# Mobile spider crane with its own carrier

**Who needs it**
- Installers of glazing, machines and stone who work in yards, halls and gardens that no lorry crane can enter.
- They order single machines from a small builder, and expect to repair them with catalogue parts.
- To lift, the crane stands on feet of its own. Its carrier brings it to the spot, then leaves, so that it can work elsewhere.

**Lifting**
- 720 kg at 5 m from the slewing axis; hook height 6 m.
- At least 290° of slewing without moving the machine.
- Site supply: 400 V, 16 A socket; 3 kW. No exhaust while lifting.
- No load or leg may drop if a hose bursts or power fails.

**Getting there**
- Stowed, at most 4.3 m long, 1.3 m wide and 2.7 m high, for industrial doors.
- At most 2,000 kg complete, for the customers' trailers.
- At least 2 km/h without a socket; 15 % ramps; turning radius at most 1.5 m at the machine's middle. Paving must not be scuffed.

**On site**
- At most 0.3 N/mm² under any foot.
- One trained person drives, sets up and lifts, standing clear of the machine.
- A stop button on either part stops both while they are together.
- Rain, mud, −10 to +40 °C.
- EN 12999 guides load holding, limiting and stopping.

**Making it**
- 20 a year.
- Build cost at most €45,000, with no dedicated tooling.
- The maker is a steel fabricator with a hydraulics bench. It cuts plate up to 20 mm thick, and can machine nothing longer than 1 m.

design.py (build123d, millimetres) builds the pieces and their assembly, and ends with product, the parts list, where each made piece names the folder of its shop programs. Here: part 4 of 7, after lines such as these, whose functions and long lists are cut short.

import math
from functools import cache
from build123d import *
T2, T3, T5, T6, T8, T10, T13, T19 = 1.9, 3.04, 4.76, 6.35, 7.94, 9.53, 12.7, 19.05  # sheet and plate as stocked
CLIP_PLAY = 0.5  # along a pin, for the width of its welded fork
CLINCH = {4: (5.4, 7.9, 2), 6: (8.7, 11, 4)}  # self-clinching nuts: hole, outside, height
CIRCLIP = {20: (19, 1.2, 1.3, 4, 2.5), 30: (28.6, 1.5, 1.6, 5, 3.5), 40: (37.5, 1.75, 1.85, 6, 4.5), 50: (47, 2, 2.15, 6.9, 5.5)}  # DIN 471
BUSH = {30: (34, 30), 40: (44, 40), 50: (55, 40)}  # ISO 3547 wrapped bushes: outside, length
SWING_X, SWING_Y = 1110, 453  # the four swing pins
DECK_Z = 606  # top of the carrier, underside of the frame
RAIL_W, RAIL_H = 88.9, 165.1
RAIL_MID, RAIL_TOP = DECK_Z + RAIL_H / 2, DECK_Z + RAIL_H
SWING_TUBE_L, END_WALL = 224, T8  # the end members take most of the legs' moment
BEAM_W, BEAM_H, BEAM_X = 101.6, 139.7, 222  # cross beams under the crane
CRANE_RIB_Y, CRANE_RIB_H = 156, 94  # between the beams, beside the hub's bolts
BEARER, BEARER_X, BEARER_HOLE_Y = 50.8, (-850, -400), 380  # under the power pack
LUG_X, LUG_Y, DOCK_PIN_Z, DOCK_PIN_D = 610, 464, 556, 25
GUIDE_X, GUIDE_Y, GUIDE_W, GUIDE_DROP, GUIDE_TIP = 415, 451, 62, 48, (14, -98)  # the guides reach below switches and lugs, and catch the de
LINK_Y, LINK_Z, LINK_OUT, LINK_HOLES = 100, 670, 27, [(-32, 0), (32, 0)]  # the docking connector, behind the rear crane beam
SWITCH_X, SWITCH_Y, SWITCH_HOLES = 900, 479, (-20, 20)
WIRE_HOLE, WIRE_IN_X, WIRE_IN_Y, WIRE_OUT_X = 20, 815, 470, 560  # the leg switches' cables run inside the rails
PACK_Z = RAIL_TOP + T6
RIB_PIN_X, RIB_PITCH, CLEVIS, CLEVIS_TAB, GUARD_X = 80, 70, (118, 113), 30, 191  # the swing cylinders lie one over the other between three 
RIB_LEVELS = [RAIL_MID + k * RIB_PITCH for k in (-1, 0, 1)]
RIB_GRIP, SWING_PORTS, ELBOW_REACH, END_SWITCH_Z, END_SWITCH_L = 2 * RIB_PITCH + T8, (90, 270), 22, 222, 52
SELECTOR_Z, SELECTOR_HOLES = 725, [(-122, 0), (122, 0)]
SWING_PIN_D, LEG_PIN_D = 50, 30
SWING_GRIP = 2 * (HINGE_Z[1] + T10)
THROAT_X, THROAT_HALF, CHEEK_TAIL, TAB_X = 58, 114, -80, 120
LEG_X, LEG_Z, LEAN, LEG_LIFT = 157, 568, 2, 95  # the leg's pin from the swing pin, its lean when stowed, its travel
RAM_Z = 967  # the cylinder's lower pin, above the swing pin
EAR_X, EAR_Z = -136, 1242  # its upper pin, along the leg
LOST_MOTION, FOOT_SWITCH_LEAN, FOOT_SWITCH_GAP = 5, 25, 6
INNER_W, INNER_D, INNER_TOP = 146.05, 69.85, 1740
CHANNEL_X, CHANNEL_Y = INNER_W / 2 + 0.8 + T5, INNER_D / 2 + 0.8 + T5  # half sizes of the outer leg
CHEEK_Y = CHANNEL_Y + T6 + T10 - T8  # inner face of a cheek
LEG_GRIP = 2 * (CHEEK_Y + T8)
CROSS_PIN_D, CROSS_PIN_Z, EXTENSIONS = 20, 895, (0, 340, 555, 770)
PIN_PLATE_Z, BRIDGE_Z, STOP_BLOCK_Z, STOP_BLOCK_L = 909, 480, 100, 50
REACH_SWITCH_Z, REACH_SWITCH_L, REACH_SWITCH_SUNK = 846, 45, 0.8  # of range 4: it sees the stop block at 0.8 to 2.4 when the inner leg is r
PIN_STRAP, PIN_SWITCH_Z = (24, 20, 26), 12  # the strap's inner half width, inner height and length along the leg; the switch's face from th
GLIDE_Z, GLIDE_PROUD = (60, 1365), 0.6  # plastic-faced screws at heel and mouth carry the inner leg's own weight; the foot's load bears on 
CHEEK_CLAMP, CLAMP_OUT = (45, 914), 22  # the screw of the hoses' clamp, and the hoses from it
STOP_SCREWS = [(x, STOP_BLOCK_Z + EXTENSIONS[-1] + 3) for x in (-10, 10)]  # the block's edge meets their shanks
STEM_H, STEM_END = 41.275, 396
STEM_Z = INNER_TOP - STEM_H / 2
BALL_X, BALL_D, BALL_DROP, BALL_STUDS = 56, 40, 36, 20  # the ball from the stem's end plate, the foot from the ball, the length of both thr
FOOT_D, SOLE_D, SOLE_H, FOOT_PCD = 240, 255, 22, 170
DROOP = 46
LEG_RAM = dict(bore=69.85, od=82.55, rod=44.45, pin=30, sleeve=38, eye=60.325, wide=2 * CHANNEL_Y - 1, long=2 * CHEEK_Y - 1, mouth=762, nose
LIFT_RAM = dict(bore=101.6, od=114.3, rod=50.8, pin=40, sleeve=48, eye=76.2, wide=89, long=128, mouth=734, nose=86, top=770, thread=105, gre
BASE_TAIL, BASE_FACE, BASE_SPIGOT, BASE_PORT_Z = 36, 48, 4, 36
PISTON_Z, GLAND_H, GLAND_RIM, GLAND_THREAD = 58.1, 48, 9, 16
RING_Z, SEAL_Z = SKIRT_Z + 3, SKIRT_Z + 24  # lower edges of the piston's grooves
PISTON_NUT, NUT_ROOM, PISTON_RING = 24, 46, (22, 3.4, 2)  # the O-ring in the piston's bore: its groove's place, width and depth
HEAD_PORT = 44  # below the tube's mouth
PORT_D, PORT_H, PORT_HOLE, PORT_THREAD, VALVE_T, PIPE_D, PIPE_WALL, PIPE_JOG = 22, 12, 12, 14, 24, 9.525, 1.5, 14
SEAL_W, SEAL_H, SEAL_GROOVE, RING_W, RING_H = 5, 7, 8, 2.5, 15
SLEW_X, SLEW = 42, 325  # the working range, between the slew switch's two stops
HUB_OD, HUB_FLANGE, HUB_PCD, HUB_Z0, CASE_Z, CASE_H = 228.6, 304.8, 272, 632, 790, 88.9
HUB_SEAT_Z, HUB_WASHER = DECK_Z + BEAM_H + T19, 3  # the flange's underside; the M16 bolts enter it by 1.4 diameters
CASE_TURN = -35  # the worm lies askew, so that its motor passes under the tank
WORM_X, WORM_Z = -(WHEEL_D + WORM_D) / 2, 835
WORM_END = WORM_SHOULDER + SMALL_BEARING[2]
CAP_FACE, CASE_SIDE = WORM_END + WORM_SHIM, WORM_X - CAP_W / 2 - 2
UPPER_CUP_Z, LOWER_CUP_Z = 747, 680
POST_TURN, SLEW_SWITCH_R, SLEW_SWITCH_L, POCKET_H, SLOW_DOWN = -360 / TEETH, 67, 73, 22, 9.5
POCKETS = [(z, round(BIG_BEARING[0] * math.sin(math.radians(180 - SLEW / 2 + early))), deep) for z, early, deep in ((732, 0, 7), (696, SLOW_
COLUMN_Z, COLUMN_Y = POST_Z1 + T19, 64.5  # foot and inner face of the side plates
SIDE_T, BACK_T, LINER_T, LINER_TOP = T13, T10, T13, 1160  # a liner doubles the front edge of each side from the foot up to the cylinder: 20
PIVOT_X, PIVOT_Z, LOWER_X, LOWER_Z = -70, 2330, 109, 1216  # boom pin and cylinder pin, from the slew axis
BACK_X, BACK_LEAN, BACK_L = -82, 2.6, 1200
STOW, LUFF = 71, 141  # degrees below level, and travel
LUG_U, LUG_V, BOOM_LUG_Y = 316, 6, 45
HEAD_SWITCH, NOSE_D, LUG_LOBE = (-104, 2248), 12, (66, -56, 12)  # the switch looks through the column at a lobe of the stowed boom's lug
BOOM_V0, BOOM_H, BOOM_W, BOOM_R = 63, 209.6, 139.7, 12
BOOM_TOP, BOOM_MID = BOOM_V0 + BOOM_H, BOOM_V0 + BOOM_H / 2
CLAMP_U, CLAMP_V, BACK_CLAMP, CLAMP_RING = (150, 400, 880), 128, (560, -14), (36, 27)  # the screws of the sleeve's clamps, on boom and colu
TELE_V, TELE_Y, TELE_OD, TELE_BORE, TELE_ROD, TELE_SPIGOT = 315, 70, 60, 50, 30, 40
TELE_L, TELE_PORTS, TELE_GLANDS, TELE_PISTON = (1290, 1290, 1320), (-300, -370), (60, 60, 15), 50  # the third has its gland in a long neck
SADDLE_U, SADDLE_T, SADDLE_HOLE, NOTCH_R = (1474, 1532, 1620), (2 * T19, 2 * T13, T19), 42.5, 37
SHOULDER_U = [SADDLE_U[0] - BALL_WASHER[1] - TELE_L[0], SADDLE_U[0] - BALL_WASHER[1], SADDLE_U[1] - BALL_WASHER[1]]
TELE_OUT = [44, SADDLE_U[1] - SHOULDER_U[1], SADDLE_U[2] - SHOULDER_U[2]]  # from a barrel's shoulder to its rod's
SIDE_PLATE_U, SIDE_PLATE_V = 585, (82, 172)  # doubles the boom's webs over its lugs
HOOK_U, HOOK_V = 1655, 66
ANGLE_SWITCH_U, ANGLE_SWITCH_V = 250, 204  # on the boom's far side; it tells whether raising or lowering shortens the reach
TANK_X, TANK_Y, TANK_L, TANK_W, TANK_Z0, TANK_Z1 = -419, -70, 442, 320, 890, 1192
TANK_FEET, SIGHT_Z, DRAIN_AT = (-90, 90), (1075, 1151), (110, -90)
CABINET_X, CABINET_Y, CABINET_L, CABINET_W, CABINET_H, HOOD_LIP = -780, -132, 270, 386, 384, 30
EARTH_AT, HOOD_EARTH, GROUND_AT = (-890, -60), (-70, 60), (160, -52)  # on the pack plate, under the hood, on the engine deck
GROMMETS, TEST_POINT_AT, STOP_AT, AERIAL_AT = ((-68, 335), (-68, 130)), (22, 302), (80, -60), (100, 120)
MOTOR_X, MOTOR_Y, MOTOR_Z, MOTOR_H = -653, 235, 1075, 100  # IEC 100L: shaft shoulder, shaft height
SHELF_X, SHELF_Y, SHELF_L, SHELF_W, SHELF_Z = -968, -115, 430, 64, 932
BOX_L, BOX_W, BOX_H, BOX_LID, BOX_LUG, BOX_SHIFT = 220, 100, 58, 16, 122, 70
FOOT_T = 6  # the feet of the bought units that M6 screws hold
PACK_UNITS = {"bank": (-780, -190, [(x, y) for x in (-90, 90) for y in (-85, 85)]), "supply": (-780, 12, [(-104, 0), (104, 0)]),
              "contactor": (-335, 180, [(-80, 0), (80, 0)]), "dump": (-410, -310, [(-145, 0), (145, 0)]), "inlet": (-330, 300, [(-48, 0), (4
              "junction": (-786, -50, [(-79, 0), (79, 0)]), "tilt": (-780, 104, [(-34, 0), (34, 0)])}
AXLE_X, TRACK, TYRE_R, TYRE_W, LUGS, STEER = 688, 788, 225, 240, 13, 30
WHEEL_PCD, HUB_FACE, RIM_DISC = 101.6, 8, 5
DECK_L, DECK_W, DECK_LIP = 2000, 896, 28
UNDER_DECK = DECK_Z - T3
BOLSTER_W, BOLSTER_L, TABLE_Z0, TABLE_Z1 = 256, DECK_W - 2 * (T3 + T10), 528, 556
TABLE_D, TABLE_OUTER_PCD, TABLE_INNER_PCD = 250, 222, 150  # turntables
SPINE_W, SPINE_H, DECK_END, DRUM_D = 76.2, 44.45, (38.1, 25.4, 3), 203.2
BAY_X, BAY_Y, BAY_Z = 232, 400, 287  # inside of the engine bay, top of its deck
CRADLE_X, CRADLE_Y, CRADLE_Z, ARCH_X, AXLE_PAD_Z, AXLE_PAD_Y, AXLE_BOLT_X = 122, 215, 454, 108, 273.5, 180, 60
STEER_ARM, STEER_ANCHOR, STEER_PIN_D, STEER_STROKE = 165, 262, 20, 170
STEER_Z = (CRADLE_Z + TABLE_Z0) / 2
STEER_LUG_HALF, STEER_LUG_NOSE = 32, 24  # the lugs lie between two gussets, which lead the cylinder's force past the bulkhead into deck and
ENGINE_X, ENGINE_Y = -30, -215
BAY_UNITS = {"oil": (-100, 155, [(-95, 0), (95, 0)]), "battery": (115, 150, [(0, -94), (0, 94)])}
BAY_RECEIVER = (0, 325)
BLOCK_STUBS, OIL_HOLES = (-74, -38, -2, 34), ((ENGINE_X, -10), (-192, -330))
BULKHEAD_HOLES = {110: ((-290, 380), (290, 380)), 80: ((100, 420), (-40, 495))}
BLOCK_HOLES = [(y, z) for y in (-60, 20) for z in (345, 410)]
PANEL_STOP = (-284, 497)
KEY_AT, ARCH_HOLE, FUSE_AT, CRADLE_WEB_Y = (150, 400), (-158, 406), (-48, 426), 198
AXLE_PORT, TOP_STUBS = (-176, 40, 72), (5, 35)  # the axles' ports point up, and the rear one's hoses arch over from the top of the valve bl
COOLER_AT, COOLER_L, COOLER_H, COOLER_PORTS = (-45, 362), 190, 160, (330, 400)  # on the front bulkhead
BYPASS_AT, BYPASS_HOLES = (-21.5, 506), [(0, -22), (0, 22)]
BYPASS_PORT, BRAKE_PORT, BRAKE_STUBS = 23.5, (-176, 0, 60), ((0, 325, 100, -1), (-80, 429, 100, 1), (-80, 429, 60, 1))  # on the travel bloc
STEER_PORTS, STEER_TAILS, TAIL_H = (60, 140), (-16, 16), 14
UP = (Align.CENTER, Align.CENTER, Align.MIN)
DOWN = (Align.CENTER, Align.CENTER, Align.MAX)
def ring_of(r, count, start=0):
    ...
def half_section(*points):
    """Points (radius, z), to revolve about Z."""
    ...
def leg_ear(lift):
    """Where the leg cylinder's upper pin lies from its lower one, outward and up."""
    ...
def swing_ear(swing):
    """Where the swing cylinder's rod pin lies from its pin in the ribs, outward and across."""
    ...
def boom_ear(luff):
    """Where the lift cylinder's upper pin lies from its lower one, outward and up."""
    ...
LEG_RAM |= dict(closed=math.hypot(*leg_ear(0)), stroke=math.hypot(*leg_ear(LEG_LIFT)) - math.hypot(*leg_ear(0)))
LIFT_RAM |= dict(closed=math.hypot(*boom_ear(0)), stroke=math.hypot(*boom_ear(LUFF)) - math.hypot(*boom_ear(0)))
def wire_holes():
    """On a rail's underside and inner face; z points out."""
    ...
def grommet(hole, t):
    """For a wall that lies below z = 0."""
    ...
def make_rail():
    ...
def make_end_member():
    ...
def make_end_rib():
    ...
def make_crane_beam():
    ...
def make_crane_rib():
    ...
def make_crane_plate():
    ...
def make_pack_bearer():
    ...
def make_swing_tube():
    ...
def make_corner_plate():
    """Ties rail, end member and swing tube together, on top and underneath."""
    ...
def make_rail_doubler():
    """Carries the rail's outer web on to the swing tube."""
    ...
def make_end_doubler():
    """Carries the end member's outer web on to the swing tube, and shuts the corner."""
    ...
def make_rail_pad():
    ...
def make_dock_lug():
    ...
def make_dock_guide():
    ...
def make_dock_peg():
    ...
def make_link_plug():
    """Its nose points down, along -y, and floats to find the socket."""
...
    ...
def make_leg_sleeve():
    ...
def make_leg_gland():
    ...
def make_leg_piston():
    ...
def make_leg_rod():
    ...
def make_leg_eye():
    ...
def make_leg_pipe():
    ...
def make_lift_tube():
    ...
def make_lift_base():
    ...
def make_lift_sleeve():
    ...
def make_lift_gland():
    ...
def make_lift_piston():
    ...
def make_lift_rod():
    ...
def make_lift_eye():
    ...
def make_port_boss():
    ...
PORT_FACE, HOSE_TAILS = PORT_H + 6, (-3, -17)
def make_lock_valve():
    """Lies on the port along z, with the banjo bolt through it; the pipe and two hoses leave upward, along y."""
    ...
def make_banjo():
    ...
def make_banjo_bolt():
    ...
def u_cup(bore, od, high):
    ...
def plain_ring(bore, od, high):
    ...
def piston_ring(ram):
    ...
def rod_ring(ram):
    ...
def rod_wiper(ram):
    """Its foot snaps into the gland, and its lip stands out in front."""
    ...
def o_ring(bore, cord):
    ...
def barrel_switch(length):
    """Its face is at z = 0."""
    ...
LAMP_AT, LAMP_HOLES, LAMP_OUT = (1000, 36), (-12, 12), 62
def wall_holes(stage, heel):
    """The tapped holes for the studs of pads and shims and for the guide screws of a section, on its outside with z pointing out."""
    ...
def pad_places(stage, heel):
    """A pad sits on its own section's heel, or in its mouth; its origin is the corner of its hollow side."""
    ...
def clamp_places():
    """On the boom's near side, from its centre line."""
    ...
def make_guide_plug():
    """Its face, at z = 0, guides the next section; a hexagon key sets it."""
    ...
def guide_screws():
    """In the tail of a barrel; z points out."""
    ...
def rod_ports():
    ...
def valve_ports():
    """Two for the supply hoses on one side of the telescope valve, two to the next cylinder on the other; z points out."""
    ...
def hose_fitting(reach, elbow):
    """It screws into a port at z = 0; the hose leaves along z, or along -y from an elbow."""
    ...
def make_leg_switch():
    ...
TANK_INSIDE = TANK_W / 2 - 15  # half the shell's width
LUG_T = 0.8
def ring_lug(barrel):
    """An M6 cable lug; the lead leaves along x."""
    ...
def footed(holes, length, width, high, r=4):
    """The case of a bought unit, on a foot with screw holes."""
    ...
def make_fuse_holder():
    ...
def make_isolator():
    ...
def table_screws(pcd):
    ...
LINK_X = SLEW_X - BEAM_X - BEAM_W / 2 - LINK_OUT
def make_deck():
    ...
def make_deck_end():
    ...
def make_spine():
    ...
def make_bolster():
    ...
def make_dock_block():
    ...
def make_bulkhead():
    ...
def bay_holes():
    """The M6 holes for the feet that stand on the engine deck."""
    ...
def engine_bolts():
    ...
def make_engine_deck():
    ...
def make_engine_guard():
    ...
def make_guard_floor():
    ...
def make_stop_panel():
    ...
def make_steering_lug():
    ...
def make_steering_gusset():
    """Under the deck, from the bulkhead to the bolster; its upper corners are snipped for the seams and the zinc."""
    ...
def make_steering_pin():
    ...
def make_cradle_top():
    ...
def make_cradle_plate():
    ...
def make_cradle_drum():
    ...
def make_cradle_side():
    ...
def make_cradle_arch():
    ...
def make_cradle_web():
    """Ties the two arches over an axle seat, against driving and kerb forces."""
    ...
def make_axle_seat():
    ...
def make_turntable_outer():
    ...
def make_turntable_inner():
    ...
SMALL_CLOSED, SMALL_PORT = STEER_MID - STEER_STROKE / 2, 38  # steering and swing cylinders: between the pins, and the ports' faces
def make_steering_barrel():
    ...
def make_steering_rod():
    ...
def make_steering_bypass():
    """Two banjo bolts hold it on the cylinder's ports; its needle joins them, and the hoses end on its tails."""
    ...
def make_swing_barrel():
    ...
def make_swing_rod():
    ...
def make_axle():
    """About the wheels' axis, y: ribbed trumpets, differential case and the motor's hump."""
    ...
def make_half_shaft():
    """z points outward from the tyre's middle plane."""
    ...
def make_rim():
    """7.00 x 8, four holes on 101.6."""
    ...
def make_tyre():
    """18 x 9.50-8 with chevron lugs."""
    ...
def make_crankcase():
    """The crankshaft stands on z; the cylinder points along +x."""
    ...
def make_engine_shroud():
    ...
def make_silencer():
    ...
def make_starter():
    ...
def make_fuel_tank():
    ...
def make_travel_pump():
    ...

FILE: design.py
def make_carrier_tank():
    with BuildPart() as tank:
        add(footed(BAY_UNITS["oil"][2], 170, 190, 275, 16))
        Cylinder(26, 303, align=UP)
    return tank.part


def make_oil_cooler():
    """It stands off the front bulkhead along z, on four feet; the fan draws through the core."""
    with BuildPart() as cooler:
        with Locations(*BLOCK_HOLES):
            Cylinder(9, 25, align=UP)
            Cylinder(4, 18, align=UP, mode=Mode.SUBTRACT)
        with Locations((*COOLER_AT, 25)):
            Box(COOLER_L, COOLER_H, 45, align=UP)
            Cylinder(72, 70, align=UP)
        with Locations((*COOLER_AT, 95)):
            with PolarLocations(46, 12):
                Box(40, 12, 20, mode=Mode.SUBTRACT)
        with Locations(*[Pos(COOLER_AT[0] + COOLER_L / 2, z, 48) * Rot(0, 90, 0) for z in COOLER_PORTS]):
            Cylinder(11, 16, align=UP)
    return cooler.part


def make_bypass_valve():
    """Opened, it joins the two sides of the axles' motors."""
    with BuildPart() as valve:
        add(footed(BYPASS_HOLES, 30, 26, 30, 2))
        with Locations(Pos(0, 0, 17) * Rot(0, 90, 0)):
            Cylinder(7, 92)
        with BuildSketch(Plane.YZ.offset(22), Plane.YZ.offset(-36)):
            with Locations((0, 17)):
                RegularPolygon(9.5, 6, major_radius=False)
        extrude(amount=14)
    return valve.part


def make_brake_pump():
    """A few strokes on its knob lift both brakes; the small knob lets them on again."""
    with BuildPart() as pump:
        add(footed(BYPASS_HOLES, 70, 26, 34, 2))
        Cylinder(7, 60, align=UP)
        with Locations((0, 0, 60)):
            Cylinder(16, 14, align=UP)
        with Locations(Pos(35, 0, 20) * Rot(0, 90, 0)):
            Cylinder(9, 14, align=UP)
    return pump.part


def make_battery():
    with BuildPart() as battery:
        add(footed(BAY_UNITS["battery"][2], 125, 166, 159))
        with Locations((40, -60), (40, 60)):
            Cylinder(8, 175, align=UP)
    return battery.part


def make_travel_block():
    """It stands out along z from the rear bulkhead."""
    with BuildPart() as block:
        with Locations((-20, 377)):
            Box(150, 104, 126, align=UP)
        chamfer(block.edges(), 2)
        with Locations(*[(y, z, 126) for y in BLOCK_STUBS for z in (352, 402)]):
            Cylinder(11, 30, align=UP)
        with Locations(*[Pos(55, z, u) * Rot(0, 90, 0) for z, u in ((342, 100), (366, 22))]):
            Cylinder(12, 12)
        with Locations(*[Pos(y, 429, 30) * Rot(-90, 0, 0) for y in TOP_STUBS]):
            Cylinder(11, 16, align=UP)
        with Locations(*[Pos(y, z, u) * Rot(-90 * up, 0, 0) for y, z, u, up in BRAKE_STUBS]):
            Cylinder(8, TAIL_H, align=UP)
        with Locations(*BLOCK_HOLES):
            Cylinder(4, 18, align=UP, mode=Mode.SUBTRACT)
    return block.part


# ================================================================ standard parts
@cache
def cap_screw(d, length):
    """ISO 4762."""
    head, key = {3: (5.5, 2.5), 4: (7, 3), 6: (10, 5), 8: (13, 6), 10: (16, 8), 12: (18, 10), 16: (24, 14)}[d]
    with BuildPart() as screw:
        revolve(half_section((0, -length), (d / 2 - 0.4, -length), (d / 2, 0.4 - length), (d / 2, 0), (head / 2, 0), (head / 2, 0.9 * d), (head / 2 - 0.1 * d, d), (0, d)), Axis.Z)
        with BuildSketch(Plane.XY.offset(d)):
            RegularPolygon(key / 2, 6, major_radius=False)
        extrude(amount=-0.55 * d, mode=Mode.SUBTRACT)
    return screw.part


@cache
def hex_bolt(d, length):
    """ISO 4017."""
    flats, high = {6: (10, 4), 12: (18, 7.5)}[d]
    with BuildPart() as bolt:
        with BuildSketch():
            RegularPolygon(flats / 2, 6, major_radius=False)
        extrude(amount=high)
        revolve(half_section((0, -length), (d / 2 - 0.6, -length), (d / 2, 0.6 - length), (d / 2, 0), (0, 0)), Axis.Z)
    return bolt.part


@cache
def hex_nut(d):
    """ISO 4032; 12 and 16 are thin nuts, ISO 4035, and 22 is a panel nut."""
    flats, high = {6: (10, 5.2), 10: (16, 8.4), 12: (18, 6), 16: (24, 8), 20: (30, 18), 22: (27, 5), 24: (36, 21.5)}[d]
    with BuildPart() as nut:
        with BuildSketch():
            RegularPolygon(flats / 2, 6, major_radius=False)
            Circle(d / 2, mode=Mode.SUBTRACT)
        extrude(amount=high)
    return nut.part


def make_pad_stud():
    """ISO 4026 M10 x 10."""
    with BuildPart() as stud:
        Cylinder(5, 10, align=DOWN)
        with BuildSketch():
            RegularPolygon(2.5, 6, major_radius=False)
        extrude(amount=-4, mode=Mode.SUBTRACT)
    return stud.part


def make_sole_nut():
    """ISO 7040 M10."""
    with BuildPart() as nut:
        add(hex_nut(10))
        revolve(half_section((5, 8.4), (7.5, 8.4), (7.5, 10.3), (6.4, 11.4), (5, 11.4)), Axis.Z)
    return nut.part


@cache
def clinch_nut(d):
    hole, od, high = CLINCH[d]
    with BuildPart() as nut:
        revolve(half_section((d / 2, -0.9), (hole / 2, -0.9), (hole / 2, 0), (od / 2, 0), (od / 2, high), (d / 2, high)), Axis.Z)
    return nut.part


def make_earth_stud():
    """Flush-head clinch stud M6 x 12."""
    with BuildPart() as stud:
        revolve(half_section((0, 0), (3, 0), (3, 11.4), (2.4, 12), (0, 12)), Axis.Z)
    return stud.part


@cache
def circlip(d):
    groove, t, _, lug, _ = CIRCLIP[d]
    with BuildPart() as ring:
        with BuildSketch():
            with Locations((0, 0.12 * lug)):
                Circle(groove / 2 + 0.6 * lug)
            with Locations((0, -groove / 2)):
                Rectangle(2.6 * lug, 1.8 * lug)
            Circle(groove / 2, mode=Mode.SUBTRACT)
            Rectangle(0.85 * lug, d, align=(Align.CENTER, Align.MAX), mode=Mode.SUBTRACT)
        extrude(amount=t)
    return ring.part


@cache
def wrapped_bush(d):
    with BuildPart() as bush:
        Cylinder(BUSH[d][0] / 2, BUSH[d][1], align=UP)
        Hole(d / 2)
    return bush.part


def dowel(d, length):
    """ISO 2338 and 8734."""
    with BuildPart() as pin:
        Cylinder(d / 2, length, align=UP)
        chamfer(pin.edges().filter_by(GeomType.CIRCLE), 0.8)
    return pin.part


def make_grease_nipple():
    with BuildPart() as nipple:
        revolve(half_section((0, -5.5), (4, -5.5), (4, 3), (2.4, 5), (2.4, 6.5), (3.25, 8), (2, 10.5), (0, 10.5)), Axis.Z)
        with BuildSketch():
            RegularPolygon(4.5, 6, major_radius=False)
        extrude(amount=3)
    return nipple.part


# ================================================================ places
def across(y, t):
    """For a plate drawn in x and z, with its middle at y."""
    return Pos(0, y + t / 2, 0) * Rot(90, 0, 0)


def both_sides(inner, t):
    return [across(s * (inner + t / 2), t) for s in (-1, 1)]


def upright(x):
    """For a plate drawn in y and z, from x on."""
    return Pos(x, 0, 0) * Plane.YZ.location


def turned_over(turn, t):
    """For a level plate with its middle at z = 0, which serves left and right."""
    return (FLIP if turn else HERE) * Pos(0, 0, -t / 2)


def facing(x, y, z, side):
    """z points along y, to that side."""
    return Pos(x, y, z) * Rot(-90 * side, 0, 0)


def each(frames, *places):
    """The places in every frame."""
    return [frame * place for frame in frames for place in places]


def spots(points, z=0):
    return [Pos(x, y, z) for x, y in points]


def bush_seats(d, length):
    """A bush at each end of a bore along z."""
    return [turn * Pos(0, 0, length / 2 - BUSH[d][1]) for turn in (HERE, FLIP)]


def clip_seats(grip):
    return [turn * Pos(0, 0, (grip + CLIP_PLAY) / 2 + 0.05) for turn in (HERE, FLIP)]


def clip_seat(grip):
    return Pos(0, 0, grip + CLIP_PLAY + 0.05)


def ports(ram):
    """The lower and the upper port of a cylinder; z points out and y up."""
    return [Pos(-ram["od"] / 2, 0, z) * Rot(0, -90, 0) * Rot(0, 0, -90) for z in (BASE_PORT_Z, ram["mouth"] - HEAD_PORT)]


def eye_at(ram):
    return Pos(0, 0, ram["closed"]) * Rot(90, 0, 0)


HERE, FLIP, ABOUT = Location(), Rot(180, 0, 0), Rot(0, 0, 180)
ENDS = [HERE, ABOUT]
CORNER_NAMES = ["front right", "front left", "rear right", "rear left"]
CORNER_SIGNS = [(1, -1), (1, 1), (-1, -1), (-1, 1)]
OUTBOARD = [sx * sy for sx, sy in CORNER_SIGNS]  # which way along a corner's own y leads away from the machine
CORNERS = [Pos(sx * SWING_X, sy * SWING_Y, 0) * ENDS[sx < 0] for sx, sy in CORNER_SIGNS]
LEGS = each(CORNERS, Pos(LEG_X, 0, LEG_Z) * Rot(0, LEAN, 0))
LEG_RAMS = each(CORNERS, Pos(0, 0, RAM_Z) * Rot(0, math.degrees(math.atan2(*leg_ear(0))), 0))
BALLS = each(LEGS, Pos(STEM_END + T19 + BALL_X, 0, STEM_Z))
FEET = [ball * Rot(90 * (k == 0), 0, 0) * Rot(0, 90 + DROOP, 0) for k, ball in enumerate(BALLS)]
TUBES = [c * Pos(0, 0, RAIL_MID) * ENDS[o > 0] for c, o in zip(CORNERS, OUTBOARD)]
SWING_PINS = each(CORNERS, Pos(0, 0, RAIL_MID + SWING_GRIP / 2) * Rot(0, 0, 90) * FLIP)
LEG_PINS = [at * Plane((x, o * LEG_GRIP / 2, z), x_dir=flat, z_dir=(0, -o, 0)).location for corner, leg, o in zip(CORNERS, LEGS, OUTBOARD)
            for at, x, z, flat in ((corner, LEG_X, LEG_Z, (0, 0, 1)), (corner, 0, RAM_Z, (0, 0, 1)), (leg, EAR_X, EAR_Z, (1, 0, 0)))]
SWING_RAMS = [corner * Plane((RIB_PIN_X, -o * SWING_Y, RAIL_MID + o * RIB_PITCH / 2), x_dir=(y, -o * x, 0), z_dir=(x, o * y, 0)).location for corner, o in zip(CORNERS, OUTBOARD) for x, y in [swing_ear(0)]]
SWING_ELBOWS = [ram * Pos(SMALL_PORT, 0, z) * Rot(0, 90, 0) * Rot(0, 0, 90 - 30 * o) for ram, o in zip(SWING_RAMS, OUTBOARD) for z in SWING_PORTS]
RIB_PINS = [at * Pos(0, 0, RAIL_MID + RIB_GRIP / 2) * FLIP for at in each(ENDS, Pos(SWING_X + RIB_PIN_X, 0, 0)) + [c * Pos(CLEVIS[0], -o * CLEVIS[1], 0) for c, o in zip(CORNERS, OUTBOARD)]]
SELECTORS = each(ENDS, Plane((SWING_X - RAIL_W / 2, 0, SELECTOR_Z), x_dir=(0, -1, 0), z_dir=(-1, 0, 0)).location)

LEG_SWITCHES = [Pos(sx * SWITCH_X, sy * SWITCH_Y, DECK_Z) * ENDS[sx < 0] * FLIP for sx, sy in CORNER_SIGNS]
REACH_SWITCHES = [leg * facing(0, -o * (CHANNEL_Y + REACH_SWITCH_SUNK), REACH_SWITCH_Z, -o) for leg, o in zip(LEGS, OUTBOARD)]
FOOT_SWITCHES = each(LEGS, Pos(EAR_X, 0, EAR_Z) * Rot(0, FOOT_SWITCH_LEAN, 0) * Pos(0, 0, LEG_RAM["eye"] / 2 + FOOT_SWITCH_GAP))
PIN_STRAPS = [leg * facing(0, -o * (CHANNEL_Y + T6), CROSS_PIN_Z, -o) for leg, o in zip(LEGS, OUTBOARD)]
PIN_SWITCHES = each(PIN_STRAPS, Pos(0, 0, PIN_SWITCH_Z))
HOSE_SIDES = (1, -1, 1, 1)  # the cheek that each leg's hoses pass
CHEEK_CLAMPS = [corner * facing(CHEEK_CLAMP[0], s * (CHEEK_Y + T8), CHEEK_CLAMP[1], s) * Rot(0, 0, 90 + 45 * s) for corner, s in zip(CORNERS, HOSE_SIDES)]
LINK_PLUG, LINK_SOCKET = Plane((LINK_X + LINK_OUT, LINK_Y, LINK_Z), x_dir=(0, -1, 0), z_dir=(-1, 0, 0)).location, Pos(LINK_X, LINK_Y, DECK_Z)

SLEW_AT = Pos(SLEW_X, 0, 0)
CASE = SLEW_AT * Rot(0, 0, CASE_TURN)
WORM = CASE * Pos(WORM_X, 0, WORM_Z) * Rot(90, 0, 0)
MOTOR_FLANGE, WORM_CAP = (WORM * turn * Pos(0, 0, CAP_FACE) for turn in (HERE, FLIP))
SLEW_MOTOR = MOTOR_FLANGE * Pos(0, 0, T19)
POST = CASE * Rot(0, 0, POST_TURN)
SLEW_SWITCHES = [POST * Pos(-SLEW_SWITCH_R, 0, z) * Rot(0, -90, 0) for z, _, _ in POCKETS]
HUB_BOLTS = [CASE * at * FLIP for at in spots(ring_of(HUB_PCD / 2, 8), HUB_SEAT_Z - T19)]
WORM_BEARINGS = [WORM * turn * Pos(0, 0, WORM_END) * FLIP for turn in (HERE, FLIP)]
POST_BEARINGS = [CASE * Pos(0, 0, UPPER_CUP_Z), CASE * Pos(0, 0, LOWER_CUP_Z) * FLIP]
BACK = SLEW_AT * Pos(BACK_X, 0, COLUMN_Z) * Rot(0, -90 - BACK_LEAN, 0)
LAMP = BACK * Pos(*LAMP_AT, LAMP_OUT) * Rot(0, 90, 0)
SWITCH_PLATE = SLEW_AT * facing(HEAD_SWITCH[0], -COLUMN_Y - SIDE_T, HEAD_SWITCH[1], -1)
BOOM_SWITCH = SWITCH_PLATE * Pos(0, 0, T8) * Rot(0, 0, 90)
# The lift cylinder's pipe lies behind it with its valve, and not on the side that faces the boom
LIFT_RAMS = [SLEW_AT * Pos(LOWER_X, 0, LOWER_Z) * Rot(0, math.degrees(math.atan2(*boom_ear(0))), 0)]
BOOM = SLEW_AT * Pos(PIVOT_X, 0, PIVOT_Z) * Rot(0, STOW, 0)
BOOM_AXIS = BOOM * Pos(0, 0, BOOM_MID)
ANGLE_SWITCH = BOOM * facing(ANGLE_SWITCH_U, BOOM_W / 2, ANGLE_SWITCH_V, 1)
ANCHOR_CHEEK = BOOM * across(-(BOOM_W + T13) / 2, T13)
COLUMN_PINS = [SLEW_AT * Pos(x, 0, z) * Rot(90, 0, 0) for x, z in ((PIVOT_X, PIVOT_Z), (LOWER_X, LOWER_Z))]
LUG_PIN, HOOK_PIN = BOOM * Pos(LUG_U, 0, LUG_V) * Rot(90, 0, 0), BOOM * Pos(HOOK_U, 0, HOOK_V) * Rot(90, 0, 0) * Rot(0, 0, -90)
TELESCOPES = [BOOM * Pos(SHOULDER_U[0], -TELE_Y, TELE_V) * Rot(0, -90, 0) * Rot(0, 0, -90),
              BOOM * Pos(SHOULDER_U[1], TELE_Y, TELE_V) * Rot(0, 90, 0) * ABOUT, BOOM * Pos(SHOULDER_U[2], 0, TELE_V) * Rot(0, 90, 0) * ABOUT]
BARREL_SEATS = [BOOM * Pos(SADDLE_U[k] + front * SADDLE_T[k], y, TELE_V) * Rot(0, 180 * front - 90, 0) for k, y in ((0, -TELE_Y), (0, TELE_Y), (1, 0)) for front in (0, 1)]
GUIDE_SLEEVES = [TELESCOPES[k] * Pos(0, 0, -TELE_L[k] - T19) * at for k in (1, 2) for at in guide_screws()]
TELE_VALVE = BOOM * Plane((SHOULDER_U[0] - sum(TELE_PORTS) / 2, -TELE_Y - TELE_OD / 2 - 20, TELE_V), x_dir=(0, 0, 1), z_dir=(0, -1, 0)).location
VALVE_PORTS = each([TELE_VALVE], *valve_ports())
ROD_BLOCK = TELESCOPES[1] * Pos(0, 0, TELE_OUT[1] + SADDLE_T[1])
ROD_UNIONS = each([ROD_BLOCK], *rod_ports())
SLEEVE_CLAMPS = [BACK * Pos(*BACK_CLAMP), *[BOOM_AXIS * at * Pos(0, 0, T3 * (u < SIDE_PLATE_U)) for u, at in zip(CLAMP_U, clamp_places())]]
HEEL_STUDS, HEEL_PLUGS = ([BOOM_AXIS * at for stage in (1, 2, 3) for at in wall_holes(stage, True)[k]] for k in (0, 1))
HEEL_PADS, MOUTH_PADS = ([BOOM_AXIS * at for stage in range(heel, 3 + heel) for at in pad_places(stage, heel)] for heel in (True, False))
MOUTH_STUDS, MOUTH_PLUGS = ([BOOM_AXIS * at for stage in (0, 1, 2) for at in wall_holes(stage, False)[k]] for k in (0, 1))

TANK, CABINET = Pos(TANK_X, TANK_Y, 0), Pos(CABINET_X, CABINET_Y, PACK_Z)
LID = TANK * Pos(0, 0, TANK_Z1 + T6)
DRAIN = TANK * Pos(*DRAIN_AT, TANK_Z0) * FLIP
SIGHT = TANK * facing(0, -TANK_INSIDE, sum(SIGHT_Z) / 2, -1)
MOTOR = Pos(MOTOR_X, MOTOR_Y, MOTOR_Z)
BANK, STARTER, JUNCTION, TILT = (Pos(*PACK_UNITS[name][:2], PACK_Z) for name in ("bank", "contactor", "junction", "tilt"))
EARTHS = [Pos(*EARTH_AT, PACK_Z) * Rot(0, 0, 90), CABINET * Pos(*HOOD_EARTH, CABINET_H - T2) * FLIP * ABOUT]
GROUND = Pos(*GROUND_AT, BAY_Z) * Rot(0, 0, 120)
RECEIVERS = [Pos(SHELF_X, SHELF_Y + BOX_SHIFT, SHELF_Z) * Rot(0, 0, 90), Pos(*BAY_RECEIVER, BAY_Z)]
STOPS = [CABINET * Pos(*STOP_AT, CABINET_H), facing(PANEL_STOP[0], -BAY_Y - T3, PANEL_STOP[1], -1)]
AERIAL, TEST_POINT = CABINET * Pos(*AERIAL_AT, CABINET_H), CABINET * facing(TEST_POINT_AT[0], -CABINET_W / 2, TEST_POINT_AT[1], -1)

CRADLES = each(ENDS, Pos(AXLE_X, 0, 0))
WHEELS = each(CRADLES, *[facing(0, s * TRACK / 2, TYRE_R, s) for s in (-1, 1)])
STEER_RAMS = each(ENDS, Plane((STEER_ANCHOR, -STEER_ARM, STEER_Z), x_dir=(0, -1, 0), z_dir=(1, 0, 0)).location)
STEER_PINS = each(ENDS, *[Pos(x, -STEER_ARM, CRADLE_Z) * Rot(0, 0, 90) for x in (STEER_ANCHOR, AXLE_X)])
ARCHES = each(CRADLES, *each(ENDS, upright(ARCH_X)))
ISOLATOR = CRADLES[0] * upright(ARCH_X + T6) * Pos(*KEY_AT)
ENGINE = Pos(ENGINE_X, ENGINE_Y, BAY_Z)
COOLER, BLOCK = each(ENDS, upright(BAY_X))
FUSE = ARCHES[1] * Pos(*FUSE_AT, T6)
BYPASS, BRAKE_PUMP = (facing(BYPASS_AT[0], s * (BAY_Y + T5), BYPASS_AT[1], s) for s in (-1, 1))
STEER_BYPASSES = each(STEER_RAMS, Pos(SMALL_PORT, 0, sum(STEER_PORTS) / 2) * Rot(0, 90, 0))

PLACES = {}


def lay(name, piece, places):
    """The copies of a piece; their places are kept for the product's lists."""
    PLACES[name] = list(places)
    return [at * piece for at in PLACES[name]]


if __name__ == "__main__":
    assembly = Compound(children=[
        # carrier
        *lay("Deck", make_deck(), [Pos(0, 0, DECK_Z)]),  # Deck
        *lay("Deck end", make_deck_end(), each(ENDS, Pos(DECK_L / 2 - 20, 0, UNDER_DECK - 12.7) * Rot(0, 0, 90))),  # Deck end
        *lay("Spine", make_spine(), [Pos(0, 0, UNDER_DECK - SPINE_H / 2)]),  # Spine
        *lay("Bolster", make_bolster(), each(CRADLES, Pos(0, 0, TABLE_Z1))),  # Bolster
        *lay("Dock block", make_dock_block(), each(ENDS, *both_sides(DECK_W / 2 - T3 - T10, T10))),  # Dock block
        *lay("Dock peg", make_dock_peg(), [Pos(SLEW_X + s * BEAM_X, 0, DECK_Z) for s in (-1, 1)]),  # Dock peg
        *lay("Bulkhead", make_bulkhead(), each(ENDS, upright(BAY_X))),  # Bulkhead
        *lay("Engine deck", make_engine_deck(), [Pos(0, 0, BAY_Z - T6)]),  # Engine deck
        *lay("Engine guard", make_engine_guard(), both_sides(BAY_Y, T5)),  # Engine guard
        *lay("Guard floor", make_guard_floor(), [HERE]),  # Guard floor
        *lay("Stop panel", make_stop_panel(), [across(-BAY_Y - T3 / 2, T3)]),  # Stop panel
        *lay("Steering lug", make_steering_lug(), each(ENDS, *[Pos(STEER_ANCHOR, -STEER_ARM, z) for z in (CRADLE_Z, TABLE_Z0 - T8)])),  # Steering lug
        *lay("Steering gusset", make_steering_gusset(), each(each(ENDS, Pos(0, -STEER_ARM, 0)), *both_sides(STEER_LUG_HALF, T8))),  # Steering gusset
        *lay("Turntable outer ring", make_turntable_outer(), each(CRADLES, Pos(0, 0, TABLE_Z0))),  # Turntable outer ring
        *lay("Turntable inner ring", make_turntable_inner(), each(CRADLES, Pos(0, 0, TABLE_Z0))),  # Turntable inner ring
        *lay("Turntable screw", cap_screw(10, 20), each(CRADLES, *spots(table_screws(TABLE_OUTER_PCD), TABLE_Z1 + T5))),  # Turntable screw
        *lay("Cradle top", make_cradle_top(), each(CRADLES, Pos(0, 0, TABLE_Z0 - T8))),  # Cradle top
        *lay("Cradle drum", make_cradle_drum(), each(CRADLES, Pos(0, 0, CRADLE_Z + T8))),  # Cradle drum
        *lay("Cradle plate", make_cradle_plate(), each(CRADLES, Pos(0, 0, CRADLE_Z))),  # Cradle plate
        *lay("Cradle side", make_cradle_side(), each(CRADLES, across(CRADLE_Y + T5 / 2, T5))),  # Cradle side
        *lay("Cradle arch", make_cradle_arch(), ARCHES),  # Cradle arch
        *lay("Axle seat", make_axle_seat(), each(CRADLES, *[Pos(0, s * AXLE_PAD_Y, AXLE_PAD_Z) for s in (-1, 1)])),  # Axle seat
        *lay("Cradle web", make_cradle_web(), each(CRADLES, *[across(s * CRADLE_WEB_Y, T5) for s in (-1, 1)])),  # Cradle web
        *lay("Cradle screw", cap_screw(10, 20), each(CRADLES, *[at * FLIP for at in spots(table_screws(TABLE_INNER_PCD), TABLE_Z0 - T8)])),  # Cradle screw
        *lay("Axle", make_axle(), each(CRADLES, Pos(0, 0, TYRE_R))),  # Axle
        *lay("Half shaft", make_half_shaft(), WHEELS),  # Half shaft
        *lay("Axle bolt", hex_bolt(12, 30), each(CRADLES, *[Pos(a * AXLE_BOLT_X, b * AXLE_PAD_Y, AXLE_PAD_Z - 16) * FLIP for a in (-1, 1) for b in (-1, 1)])),  # Axle bolt
        *lay("Rim", make_rim(), WHEELS),  # Rim
        *lay("Tyre", make_tyre(), WHEELS),  # Tyre
        *lay("Wheel bolt", hex_bolt(12, 20), each(WHEELS, *spots(ring_of(WHEEL_PCD / 2, 4, 45), HUB_FACE + RIM_DISC))),  # Wheel bolt
        *lay("Steering barrel", make_steering_barrel(), STEER_RAMS),  # Steering barrel
        *lay("Steering rod", make_steering_rod(), STEER_RAMS),  # Steering rod
        *lay("Steering bypass", make_steering_bypass(), STEER_BYPASSES),  # Steering bypass
        *lay("Steering banjo bolt", make_banjo_bolt(), each(STEER_RAMS, *[Pos(SMALL_PORT + VALVE_T, 0, z) * Rot(0, 90, 0) for z in STEER_PORTS])),  # Steering banjo bolt
        *lay("Steering pin", make_steering_pin(), STEER_PINS),  # Steering pin
        *lay("Steering circlip", circlip(STEER_PIN_D), each(STEER_PINS, clip_seat(TABLE_Z0 - CRADLE_Z))),  # Steering circlip
        *lay("Isolator", make_isolator(), [ISOLATOR]),  # Isolator
        *lay("Isolator nut", hex_nut(22), [ISOLATOR * Pos(0, 0, -T6) * FLIP]),  # Isolator nut
        *lay("Fuse holder", make_fuse_holder(), [FUSE]),  # Fuse holder
        *lay("Fuse holder nut", hex_nut(22), [FUSE * Pos(0, 0, -T6) * FLIP]),  # Fuse holder nut
        *lay("Crankcase", make_crankcase(), [ENGINE]),  # Crankcase
        *lay("Engine shroud", make_engine_shroud(), [ENGINE]),  # Engine shroud
        *lay("Silencer", make_silencer(), [ENGINE]),  # Silencer
        *lay("Starter", make_starter(), [ENGINE]),  # Starter
        *lay("Fuel tank", make_fuel_tank(), [ENGINE]),  # Fuel tank
        *lay("Travel pump", make_travel_pump(), [ENGINE]),  # Travel pump
        *lay("Engine screw", cap_screw(8, 20), [at * FLIP for at in spots(engine_bolts(), BAY_Z - T6)]),  # Engine screw
        *lay("Carrier oil tank", make_carrier_tank(), [Pos(*BAY_UNITS["oil"][:2], BAY_Z)]),  # Carrier oil tank
        *lay("Battery", make_battery(), [Pos(*BAY_UNITS["battery"][:2], BAY_Z)]),  # Battery
        *lay("Bay screw", hex_bolt(6, 12), spots(bay_holes(), BAY_Z + FOOT_T)),  # Bay screw
        *lay("Ground lug", ring_lug(8.5), [GROUND]),  # Ground lug
        *lay("Ground screw", cap_screw(6, 8), [GROUND * Pos(0, 0, LUG_T)]),  # Ground screw
        *lay("Large bulkhead grommet", grommet(110, T5), [at * FLIP for at in each(each(ENDS, upright(BAY_X)), *spots(BULKHEAD_HOLES[110]))]),  # Large bulkhead grommet
        *lay("Small bulkhead grommet", grommet(80, T5), [at * FLIP for at in each(each(ENDS, upright(BAY_X)), *spots(BULKHEAD_HOLES[80]))]),  # Small bulkhead grommet
        *lay("Deck grommet", grommet(60, T6), spots(OIL_HOLES, BAY_Z)),  # Deck grommet
        *lay("Arch grommet", grommet(54, T6), [ARCHES[1] * Pos(*ARCH_HOLE, T6)]),  # Arch grommet
        *lay("Travel valve block", make_travel_block(), [BLOCK * Pos(0, 0, T5)]),  # Travel valve block
        *lay("Oil cooler", make_oil_cooler(), [COOLER * Pos(0, 0, T5)]),  # Oil cooler
        *lay("Block screw", cap_screw(8, 20), each([BLOCK, COOLER], *[at * FLIP for at in spots(BLOCK_HOLES)])),  # Block screw
        *lay("Bypass valve", make_bypass_valve(), [BYPASS]),  # Bypass valve
        *lay("Bypass screw", cap_screw(6, 12), each([BYPASS], *spots(BYPASS_HOLES, FOOT_T))),  # Bypass screw
        *lay("Brake pump", make_brake_pump(), [BRAKE_PUMP]),  # Brake pump
        *lay("Brake pump screw", cap_screw(6, 12), each([BRAKE_PUMP], *spots(BYPASS_HOLES, FOOT_T))),  # Brake pump screw
        *lay("Docking socket", make_link_socket(), [LINK_SOCKET]),  # Docking socket
        *lay("Docking socket nut", hex_nut(22), [LINK_SOCKET * Pos(0, 0, -T3) * FLIP]),  # Docking socket nut
        *lay("Docking pin", make_dock_pin(), [facing(sx * LUG_X, sy * (LUG_Y + T19), DOCK_PIN_Z, sy) for sx, sy in CORNER_SIGNS]),  # Docking pin
        # frame
        *lay("Rail", make_rail(), each(ENDS, Pos(0, -SWING_Y, RAIL_MID))),  # Rail
        *lay("End member", make_end_member(), each(ENDS, Pos(SWING_X, 0, RAIL_MID) * Rot(0, 0, 90))),  # End member
        *lay("End rib", make_end_rib(), each(ENDS, *[Pos(SWING_X + RAIL_W / 2, 0, z - T8 / 2) for z in RIB_LEVELS])),  # End rib
        *lay("Crane beam", make_crane_beam(), [Pos(SLEW_X + s * BEAM_X, 0, DECK_Z + BEAM_H / 2) * Rot(0, 0, 90) for s in (-1, 1)]),  # Crane beam
        *lay("Crane plate", make_crane_plate(), [Pos(SLEW_X, 0, DECK_Z + BEAM_H)]),  # Crane plate
        *lay("Crane rib", make_crane_rib(), each([SLEW_AT * Pos(0, 0, DECK_Z + BEAM_H)], *both_sides(CRANE_RIB_Y, T10))),  # Crane rib
        *lay("Pack bearer", make_pack_bearer(), [Pos(x, 0, RAIL_TOP - BEARER / 2) * Rot(0, 0, 90) for x in BEARER_X]),  # Pack bearer
        *lay("Swing tube", make_swing_tube(), TUBES),  # Swing tube
        *lay("Corner plate", make_corner_plate(), [c * Pos(0, 0, z) * turned_over(o > 0, T10) for c, o in zip(CORNERS, OUTBOARD) for z in (DECK_Z - T10 / 2, RAIL_TOP + T10 / 2)]),  # Corner plate
        *lay("Rail doubler", make_rail_doubler(), [c * facing(0, o * RAIL_W / 2, RAIL_MID, o) for c, o in zip(CORNERS, OUTBOARD)]),  # Rail doubler
        *lay("End doubler", make_end_doubler(), [c * Plane((RAIL_W / 2, 0, RAIL_MID), x_dir=(0, -o, 0), z_dir=(1, 0, 0)).location for c, o in zip(CORNERS, OUTBOARD)]),  # End doubler
        *lay("Rail pad", make_rail_pad(), each(ENDS, facing(0, -SWING_Y - RAIL_W / 2, RAIL_MID + 12, -1))),  # Rail pad
        *lay("Dock lug", make_dock_lug(), [Pos(sx * LUG_X, 0, DOCK_PIN_Z) * across(sy * (LUG_Y + T19 / 2), T19) for sx, sy in CORNER_SIGNS]),  # Dock lug
        *lay("Dock guide", make_dock_guide(), each(ENDS, *[Pos(s * GUIDE_X, GUIDE_Y, DECK_Z) for s in (-1, 1)])),  # Dock guide
        *lay("Swing bush", wrapped_bush(SWING_PIN_D), each(TUBES, *bush_seats(SWING_PIN_D, SWING_TUBE_L))),  # Swing bush
        *lay("Thrust washer", make_thrust_washer(), each(TUBES, Pos(0, 0, SWING_TUBE_L / 2), FLIP * Pos(0, 0, SWING_TUBE_L / 2))),  # Thrust washer
        *lay("Grease nipple", make_grease_nipple(), each(TUBES, facing(0, -RAIL_W / 2, 0, -1))),  # Grease nipple
        *lay("Rail grommet", grommet(WIRE_HOLE, T6), each(each(ENDS, Pos(0, -SWING_Y, RAIL_MID)), *wire_holes())),  # Rail grommet
        *lay("Leg switch", make_leg_switch(), LEG_SWITCHES),  # Leg switch
        *lay("Leg switch screw", cap_screw(6, 30), each(LEG_SWITCHES, *[Pos(x, 0, 24) for x in SWITCH_HOLES])),  # Leg switch screw
        *lay("Docking plug", make_link_plug(), [LINK_PLUG]),  # Docking plug
        *lay("Docking plug screw", cap_screw(6, 12), each([LINK_PLUG], *spots(LINK_HOLES, FOOT_T))),  # Docking plug screw
        # corner brackets
        *lay("Cheek", make_cheek(), [c * across(o * (CHEEK_Y + T8 / 2), T8) for c, o in zip(CORNERS, OUTBOARD)]),  # Cheek
        *lay("Inner cheek", make_inner_cheek(), [c * across(-o * (CHEEK_Y + T8 / 2), T8) for c, o in zip(CORNERS, OUTBOARD)]),  # Inner cheek
        *lay("Hinge plate", make_hinge_plate(), [c * Pos(0, 0, RAIL_MID + z + T10 / 2) * turned_over(o < 0, T10) for c, o in zip(CORNERS, OUTBOARD) for z in hinge_levels()[1:]]),  # Hinge plate
        *lay("Hinge key plate", make_hinge_key_plate(), each(CORNERS, Pos(0, 0, RAIL_MID + hinge_levels()[0]))),  # Hinge key plate
        *lay("Throat plate", make_throat_plate(), each(CORNERS, Pos(0, 0, RAIL_MID) * upright(THROAT_X))),  # Throat plate
        *lay("Cheek tie", make_cheek_tie(), each(CORNERS, Pos(0, 0, RAIL_MID + SWING_GRIP / 2) * upright(CHEEK_TAIL + 2))),  # Cheek tie
        *lay("Swing pin", make_swing_pin(), SWING_PINS),  # Swing pin
        *lay("Swing circlip", circlip(SWING_PIN_D), each(SWING_PINS, clip_seat(SWING_GRIP))),  # Swing circlip
        *lay("Clevis plate", make_clevis_plate(), [c * Pos(0, 0, z) * turned_over(o > 0, T8) for c, o in zip(CORNERS, OUTBOARD) for z in RIB_LEVELS]),  # Clevis plate
        *lay("Clevis guard", make_clevis_guard(), [c * Pos(0, -o * (CHEEK_Y + T8 + 48), RAIL_MID) * upright(GUARD_X) for c, o in zip(CORNERS, OUTBOARD)]),  # Clevis guard
        *lay("Hose clamp", make_twin_clamp(), CHEEK_CLAMPS),  # Hose clamp
        *lay("Hose clamp screw", cap_screw(6, 12), each(CHEEK_CLAMPS, Pos(0, 0, FOOT_T))),  # Hose clamp screw
        *lay("Swing barrel", make_swing_barrel(), SWING_RAMS),  # Swing barrel
        *lay("Swing rod", make_swing_rod(), SWING_RAMS),  # Swing rod
        *lay("Swing elbow", hose_fitting(ELBOW_REACH, True), SWING_ELBOWS),  # Swing elbow
        *lay("Swing cylinder pin", make_swing_cylinder_pin(), RIB_PINS),  # Swing cylinder pin
        *lay("Swing cylinder circlip", circlip(STEER_PIN_D), each(RIB_PINS, clip_seat(RIB_GRIP))),  # Swing cylinder circlip
        *lay("Leg selector", make_leg_selector(), SELECTORS),  # Leg selector
        *lay("Selector screw", cap_screw(6, 12), each(SELECTORS, *spots(SELECTOR_HOLES, FOOT_T))),  # Selector screw
        # legs
        *lay("Leg channel", make_leg_channel(), each(LEGS, *ENDS)),  # Leg channel
        *lay("Fish plate", make_fish_plate(), each(LEGS, *both_sides(CHANNEL_Y, T6))),  # Fish plate
        *lay("Bridge plate", make_bridge_plate(), each(LEGS, *[Pos(0, 0, BRIDGE_Z) * at for at in both_sides(CHANNEL_Y, T6)])),  # Bridge plate
        *lay("Pin plate", make_pin_plate(), each(LEGS, *both_sides(CHANNEL_Y, T6))),  # Pin plate
        *lay("Ear plate", make_ear_plate(), each(LEGS, *both_sides(CHANNEL_Y, T6))),  # Ear plate
        *lay("Ear ring", make_ear_ring(), [leg * Pos(EAR_X, 0, EAR_Z) * both_sides(CHANNEL_Y + T6, T10)[o > 0] for leg, o in zip(LEGS, OUTBOARD)]),  # Ear ring
        *lay("Ear key ring", make_ear_key_ring(), [leg * Pos(EAR_X, 0, EAR_Z) * both_sides(CHANNEL_Y + T6, T10)[o < 0] for leg, o in zip(LEGS, OUTBOARD)]),  # Ear key ring
        *lay("Ear bridge", make_ear_bridge(), each(FOOT_SWITCHES, Pos(0, 0, 2))),  # Ear bridge
        *lay("Leg foot switch", barrel_switch(REACH_SWITCH_L), FOOT_SWITCHES),  # Leg foot switch
        *lay("Foot switch nut", hex_nut(NOSE_D), each(FOOT_SWITCHES, Pos(0, 0, 2 + T6))),  # Foot switch nut
        *lay("Leg boss", make_leg_boss(), each(LEGS, Rot(90, 0, 0))),  # Leg boss
        *lay("Leg bush", wrapped_bush(LEG_PIN_D), each(each(LEGS, Rot(90, 0, 0)), *bush_seats(LEG_PIN_D, 2 * CHEEK_Y - 1))),  # Leg bush
        *lay("Leg pin", make_leg_pin(), LEG_PINS),  # Leg pin
        *lay("Leg circlip", circlip(LEG_PIN_D), each(LEG_PINS, clip_seat(LEG_GRIP))),  # Leg circlip
        *lay("Leg pin nipple", make_grease_nipple(), each(LEG_PINS, Pos(0, 0, LEG_NIPPLE_Z) * FLIP)),  # Leg pin nipple
        *lay("Mouth glide", make_guide_plug(), each(LEGS, Pos(INNER_W / 2 + 0.8 - GLIDE_PROUD, 0, GLIDE_Z[1]) * Rot(0, 90, 0))),  # Mouth glide
        *lay("Heel glide", make_guide_plug(), each(LEGS, Pos(-INNER_W / 2 - GLIDE_PROUD, 0, GLIDE_Z[0]) * Rot(0, 90, 0))),  # Heel glide
        *lay("Extension switch", barrel_switch(REACH_SWITCH_L), REACH_SWITCHES),  # Extension switch
        *lay("Extension switch nut", hex_nut(NOSE_D), each(REACH_SWITCHES, Pos(0, 0, T6 - REACH_SWITCH_SUNK))),  # Extension switch nut
        *lay("Switch strap", make_switch_strap(), PIN_STRAPS),  # Switch strap
        *lay("Pin switch", barrel_switch(REACH_SWITCH_L), PIN_SWITCHES),  # Pin switch
        *lay("Pin switch nut", hex_nut(NOSE_D), each(PIN_SWITCHES, Pos(0, 0, PIN_STRAP[1] + T5 - PIN_SWITCH_Z))),  # Pin switch nut
        *lay("Stop screw", cap_screw(6, 10), [leg * facing(x, -o * (CHANNEL_Y + T6), z, -o) for leg, o in zip(LEGS, OUTBOARD) for x, z in STOP_SCREWS]),  # Stop screw
        *lay("Cross pin", make_cross_pin(), [leg * Pos(0, o * (CHANNEL_Y + T6), CROSS_PIN_Z) * ENDS[o > 0] * Rot(90, 0, 0) for leg, o in zip(LEGS, OUTBOARD)]),  # Cross pin
        *lay("Inner leg", make_inner_leg(), LEGS),  # Inner leg
        *lay("Leg cap", make_leg_cap(), each(LEGS, Pos(0, 0, INNER_TOP - T5))),  # Leg cap
        *lay("Foot stem", make_foot_stem(), each(LEGS, Pos(INNER_W / 2, 0, STEM_Z))),  # Foot stem
        *lay("Knee plate", make_knee_plate(), each(LEGS, *both_sides(INNER_D / 2, T5))),  # Knee plate
        *lay("Stem end", make_stem_end(), each(LEGS, Pos(0, 0, STEM_Z) * upright(STEM_END))),  # Stem end
        *lay("Leg loop", make_leg_loop(), each(LEGS, Pos(-INNER_W / 2, 0, INNER_TOP - 96) * ABOUT)),  # Leg loop
        *lay("Stop block", make_stop_block(), [leg * Pos(0, 0, STOP_BLOCK_Z) * across(-o * (INNER_D + T5) / 2, T5) for leg, o in zip(LEGS, OUTBOARD)]),  # Stop block
        *lay("Ball socket", make_ball_socket(), each(BALLS, Rot(0, 90, 0))),  # Ball socket
        *lay("Ball stud", make_ball_stud(), FEET),  # Ball stud
        *lay("Foot plate", make_foot_plate(), each(FEET, Pos(0, 0, BALL_DROP))),  # Foot plate

        *lay("Ball stud nut", hex_nut(16), each(FEET, Pos(0, 0, BALL_DROP + T10))),  # Ball stud nut
        *lay("Sole", make_sole(), each(FEET, Pos(0, 0, BALL_DROP + T10) * FLIP)),  # Sole
        *lay("Sole screw", cap_screw(10, 35), each(FEET, *spots(ring_of(FOOT_PCD / 2, 4), BALL_DROP + T10 + SOLE_H - 12))),  # Sole screw
        *lay("Sole nut", make_sole_nut(), each(FEET, *[at * FLIP for at in spots(ring_of(FOOT_PCD / 2, 4), BALL_DROP)])),  # Sole nut
        # leg cylinders
        *lay("Leg cylinder tube", make_leg_tube(), LEG_RAMS),  # Leg cylinder tube
        *lay("Leg cylinder base", make_leg_base(), LEG_RAMS),  # Leg cylinder base
        *lay("Leg gland", make_leg_gland(), LEG_RAMS),  # Leg gland
        *lay("Leg piston", make_leg_piston(), LEG_RAMS),  # Leg piston
        *lay("Leg piston rod", make_leg_rod(), LEG_RAMS),  # Leg piston rod
        *lay("Leg base sleeve", make_leg_sleeve(), each(LEG_RAMS, Rot(90, 0, 0))),  # Leg base sleeve
        *lay("Leg rod eye", make_leg_eye(), each(LEG_RAMS, eye_at(LEG_RAM))),  # Leg rod eye
        *lay("Leg eye bush", wrapped_bush(LEG_RAM["pin"]), each(each(LEG_RAMS, eye_at(LEG_RAM)), *bush_seats(LEG_RAM["pin"], LEG_RAM["wide"]))),  # Leg eye bush
        *lay("Leg piston nut", hex_nut(PISTON_NUT), each(LEG_RAMS, Pos(0, 0, PISTON_Z) * FLIP)),  # Leg piston nut
        *lay("Leg piston O-ring", o_ring(PISTON_NUT, 2.5), each(LEG_RAMS, Pos(0, 0, PISTON_Z + PISTON_RING[0] + PISTON_RING[1] / 2))),  # Leg piston O-ring
        *lay("Leg guide ring", piston_ring(LEG_RAM), each(LEG_RAMS, Pos(0, 0, RING_Z + 0.1))),  # Leg guide ring
        *lay("Leg piston seal", plain_ring(LEG_RAM["bore"] - 2 * SEAL_W - 0.6, LEG_RAM["bore"] + 0.6, SEAL_H), each(LEG_RAMS, Pos(0, 0, SEAL_Z + 0.5))),  # Leg piston seal
        *lay("Leg gland O-ring", o_ring(LEG_RAM["bore"] - 5.34, 3), each(LEG_RAMS, Pos(0, 0, gland_levels(LEG_RAM)[0] + 2))),  # Leg gland O-ring
        *lay("Leg rod seal", u_cup(LEG_RAM["rod"] - 0.8, LEG_RAM["rod"] + 2 * SEAL_W + 0.8, SEAL_H), each(LEG_RAMS, Pos(0, 0, gland_levels(LEG_RAM)[1] + 1))),  # Leg rod seal
        *lay("Leg wiper", rod_wiper(LEG_RAM), each(LEG_RAMS, Pos(0, 0, gland_levels(LEG_RAM)[2]))),  # Leg wiper
        *lay("Leg rod guide ring", rod_ring(LEG_RAM), each(LEG_RAMS, Pos(0, 0, gland_levels(LEG_RAM)[3] + 0.1))),  # Leg rod guide ring
        *lay("Leg port boss", make_port_boss(), each(LEG_RAMS, *ports(LEG_RAM))),  # Leg port boss
        *lay("Leg holding valve", make_lock_valve(), each(LEG_RAMS, ports(LEG_RAM)[0] * Pos(0, 0, PORT_FACE))),  # Leg holding valve
        *lay("Leg banjo", make_banjo(), each(LEG_RAMS, ports(LEG_RAM)[1] * Pos(0, 0, PORT_FACE))),  # Leg banjo
        *lay("Leg banjo bolt", make_banjo_bolt(), each(each(LEG_RAMS, *ports(LEG_RAM)), Pos(0, 0, PORT_FACE + VALVE_T))),  # Leg banjo bolt
        *lay("Leg pipe", make_leg_pipe(), each(LEG_RAMS, Pos(-LEG_RAM["od"] / 2 - PORT_FACE - VALVE_T / 2, 0, 0))),  # Leg pipe
        # lift cylinder
        *lay("Lift cylinder tube", make_lift_tube(), LIFT_RAMS),  # Lift cylinder tube
        *lay("Lift cylinder base", make_lift_base(), LIFT_RAMS),  # Lift cylinder base
        *lay("Lift gland", make_lift_gland(), LIFT_RAMS),  # Lift gland
        *lay("Lift piston", make_lift_piston(), LIFT_RAMS),  # Lift piston
        *lay("Lift piston rod", make_lift_rod(), LIFT_RAMS),  # Lift piston rod
        *lay("Lift base sleeve", make_lift_sleeve(), each(LIFT_RAMS, Rot(90, 0, 0))),  # Lift base sleeve
        *lay("Lift rod eye", make_lift_eye(), each(LIFT_RAMS, eye_at(LIFT_RAM))),  # Lift rod eye
        *lay("Lift eye bush", wrapped_bush(LIFT_RAM["pin"]), each(each(LIFT_RAMS, eye_at(LIFT_RAM)), *bush_seats(LIFT_RAM["pin"], LIFT_RAM["wide"]))),  # Lift eye bush
        *lay("Lift piston nut", hex_nut(PISTON_NUT), each(LIFT_RAMS, Pos(0, 0, PISTON_Z) * FLIP)),  # Lift piston nut
        *lay("Lift piston O-ring", o_ring(PISTON_NUT, 2.5), each(LIFT_RAMS, Pos(0, 0, PISTON_Z + PISTON_RING[0] + PISTON_RING[1] / 2))),  # Lift piston O-ring
        *lay("Lift guide ring", piston_ring(LIFT_RAM), each(LIFT_RAMS, Pos(0, 0, RING_Z + 0.1))),  # Lift guide ring
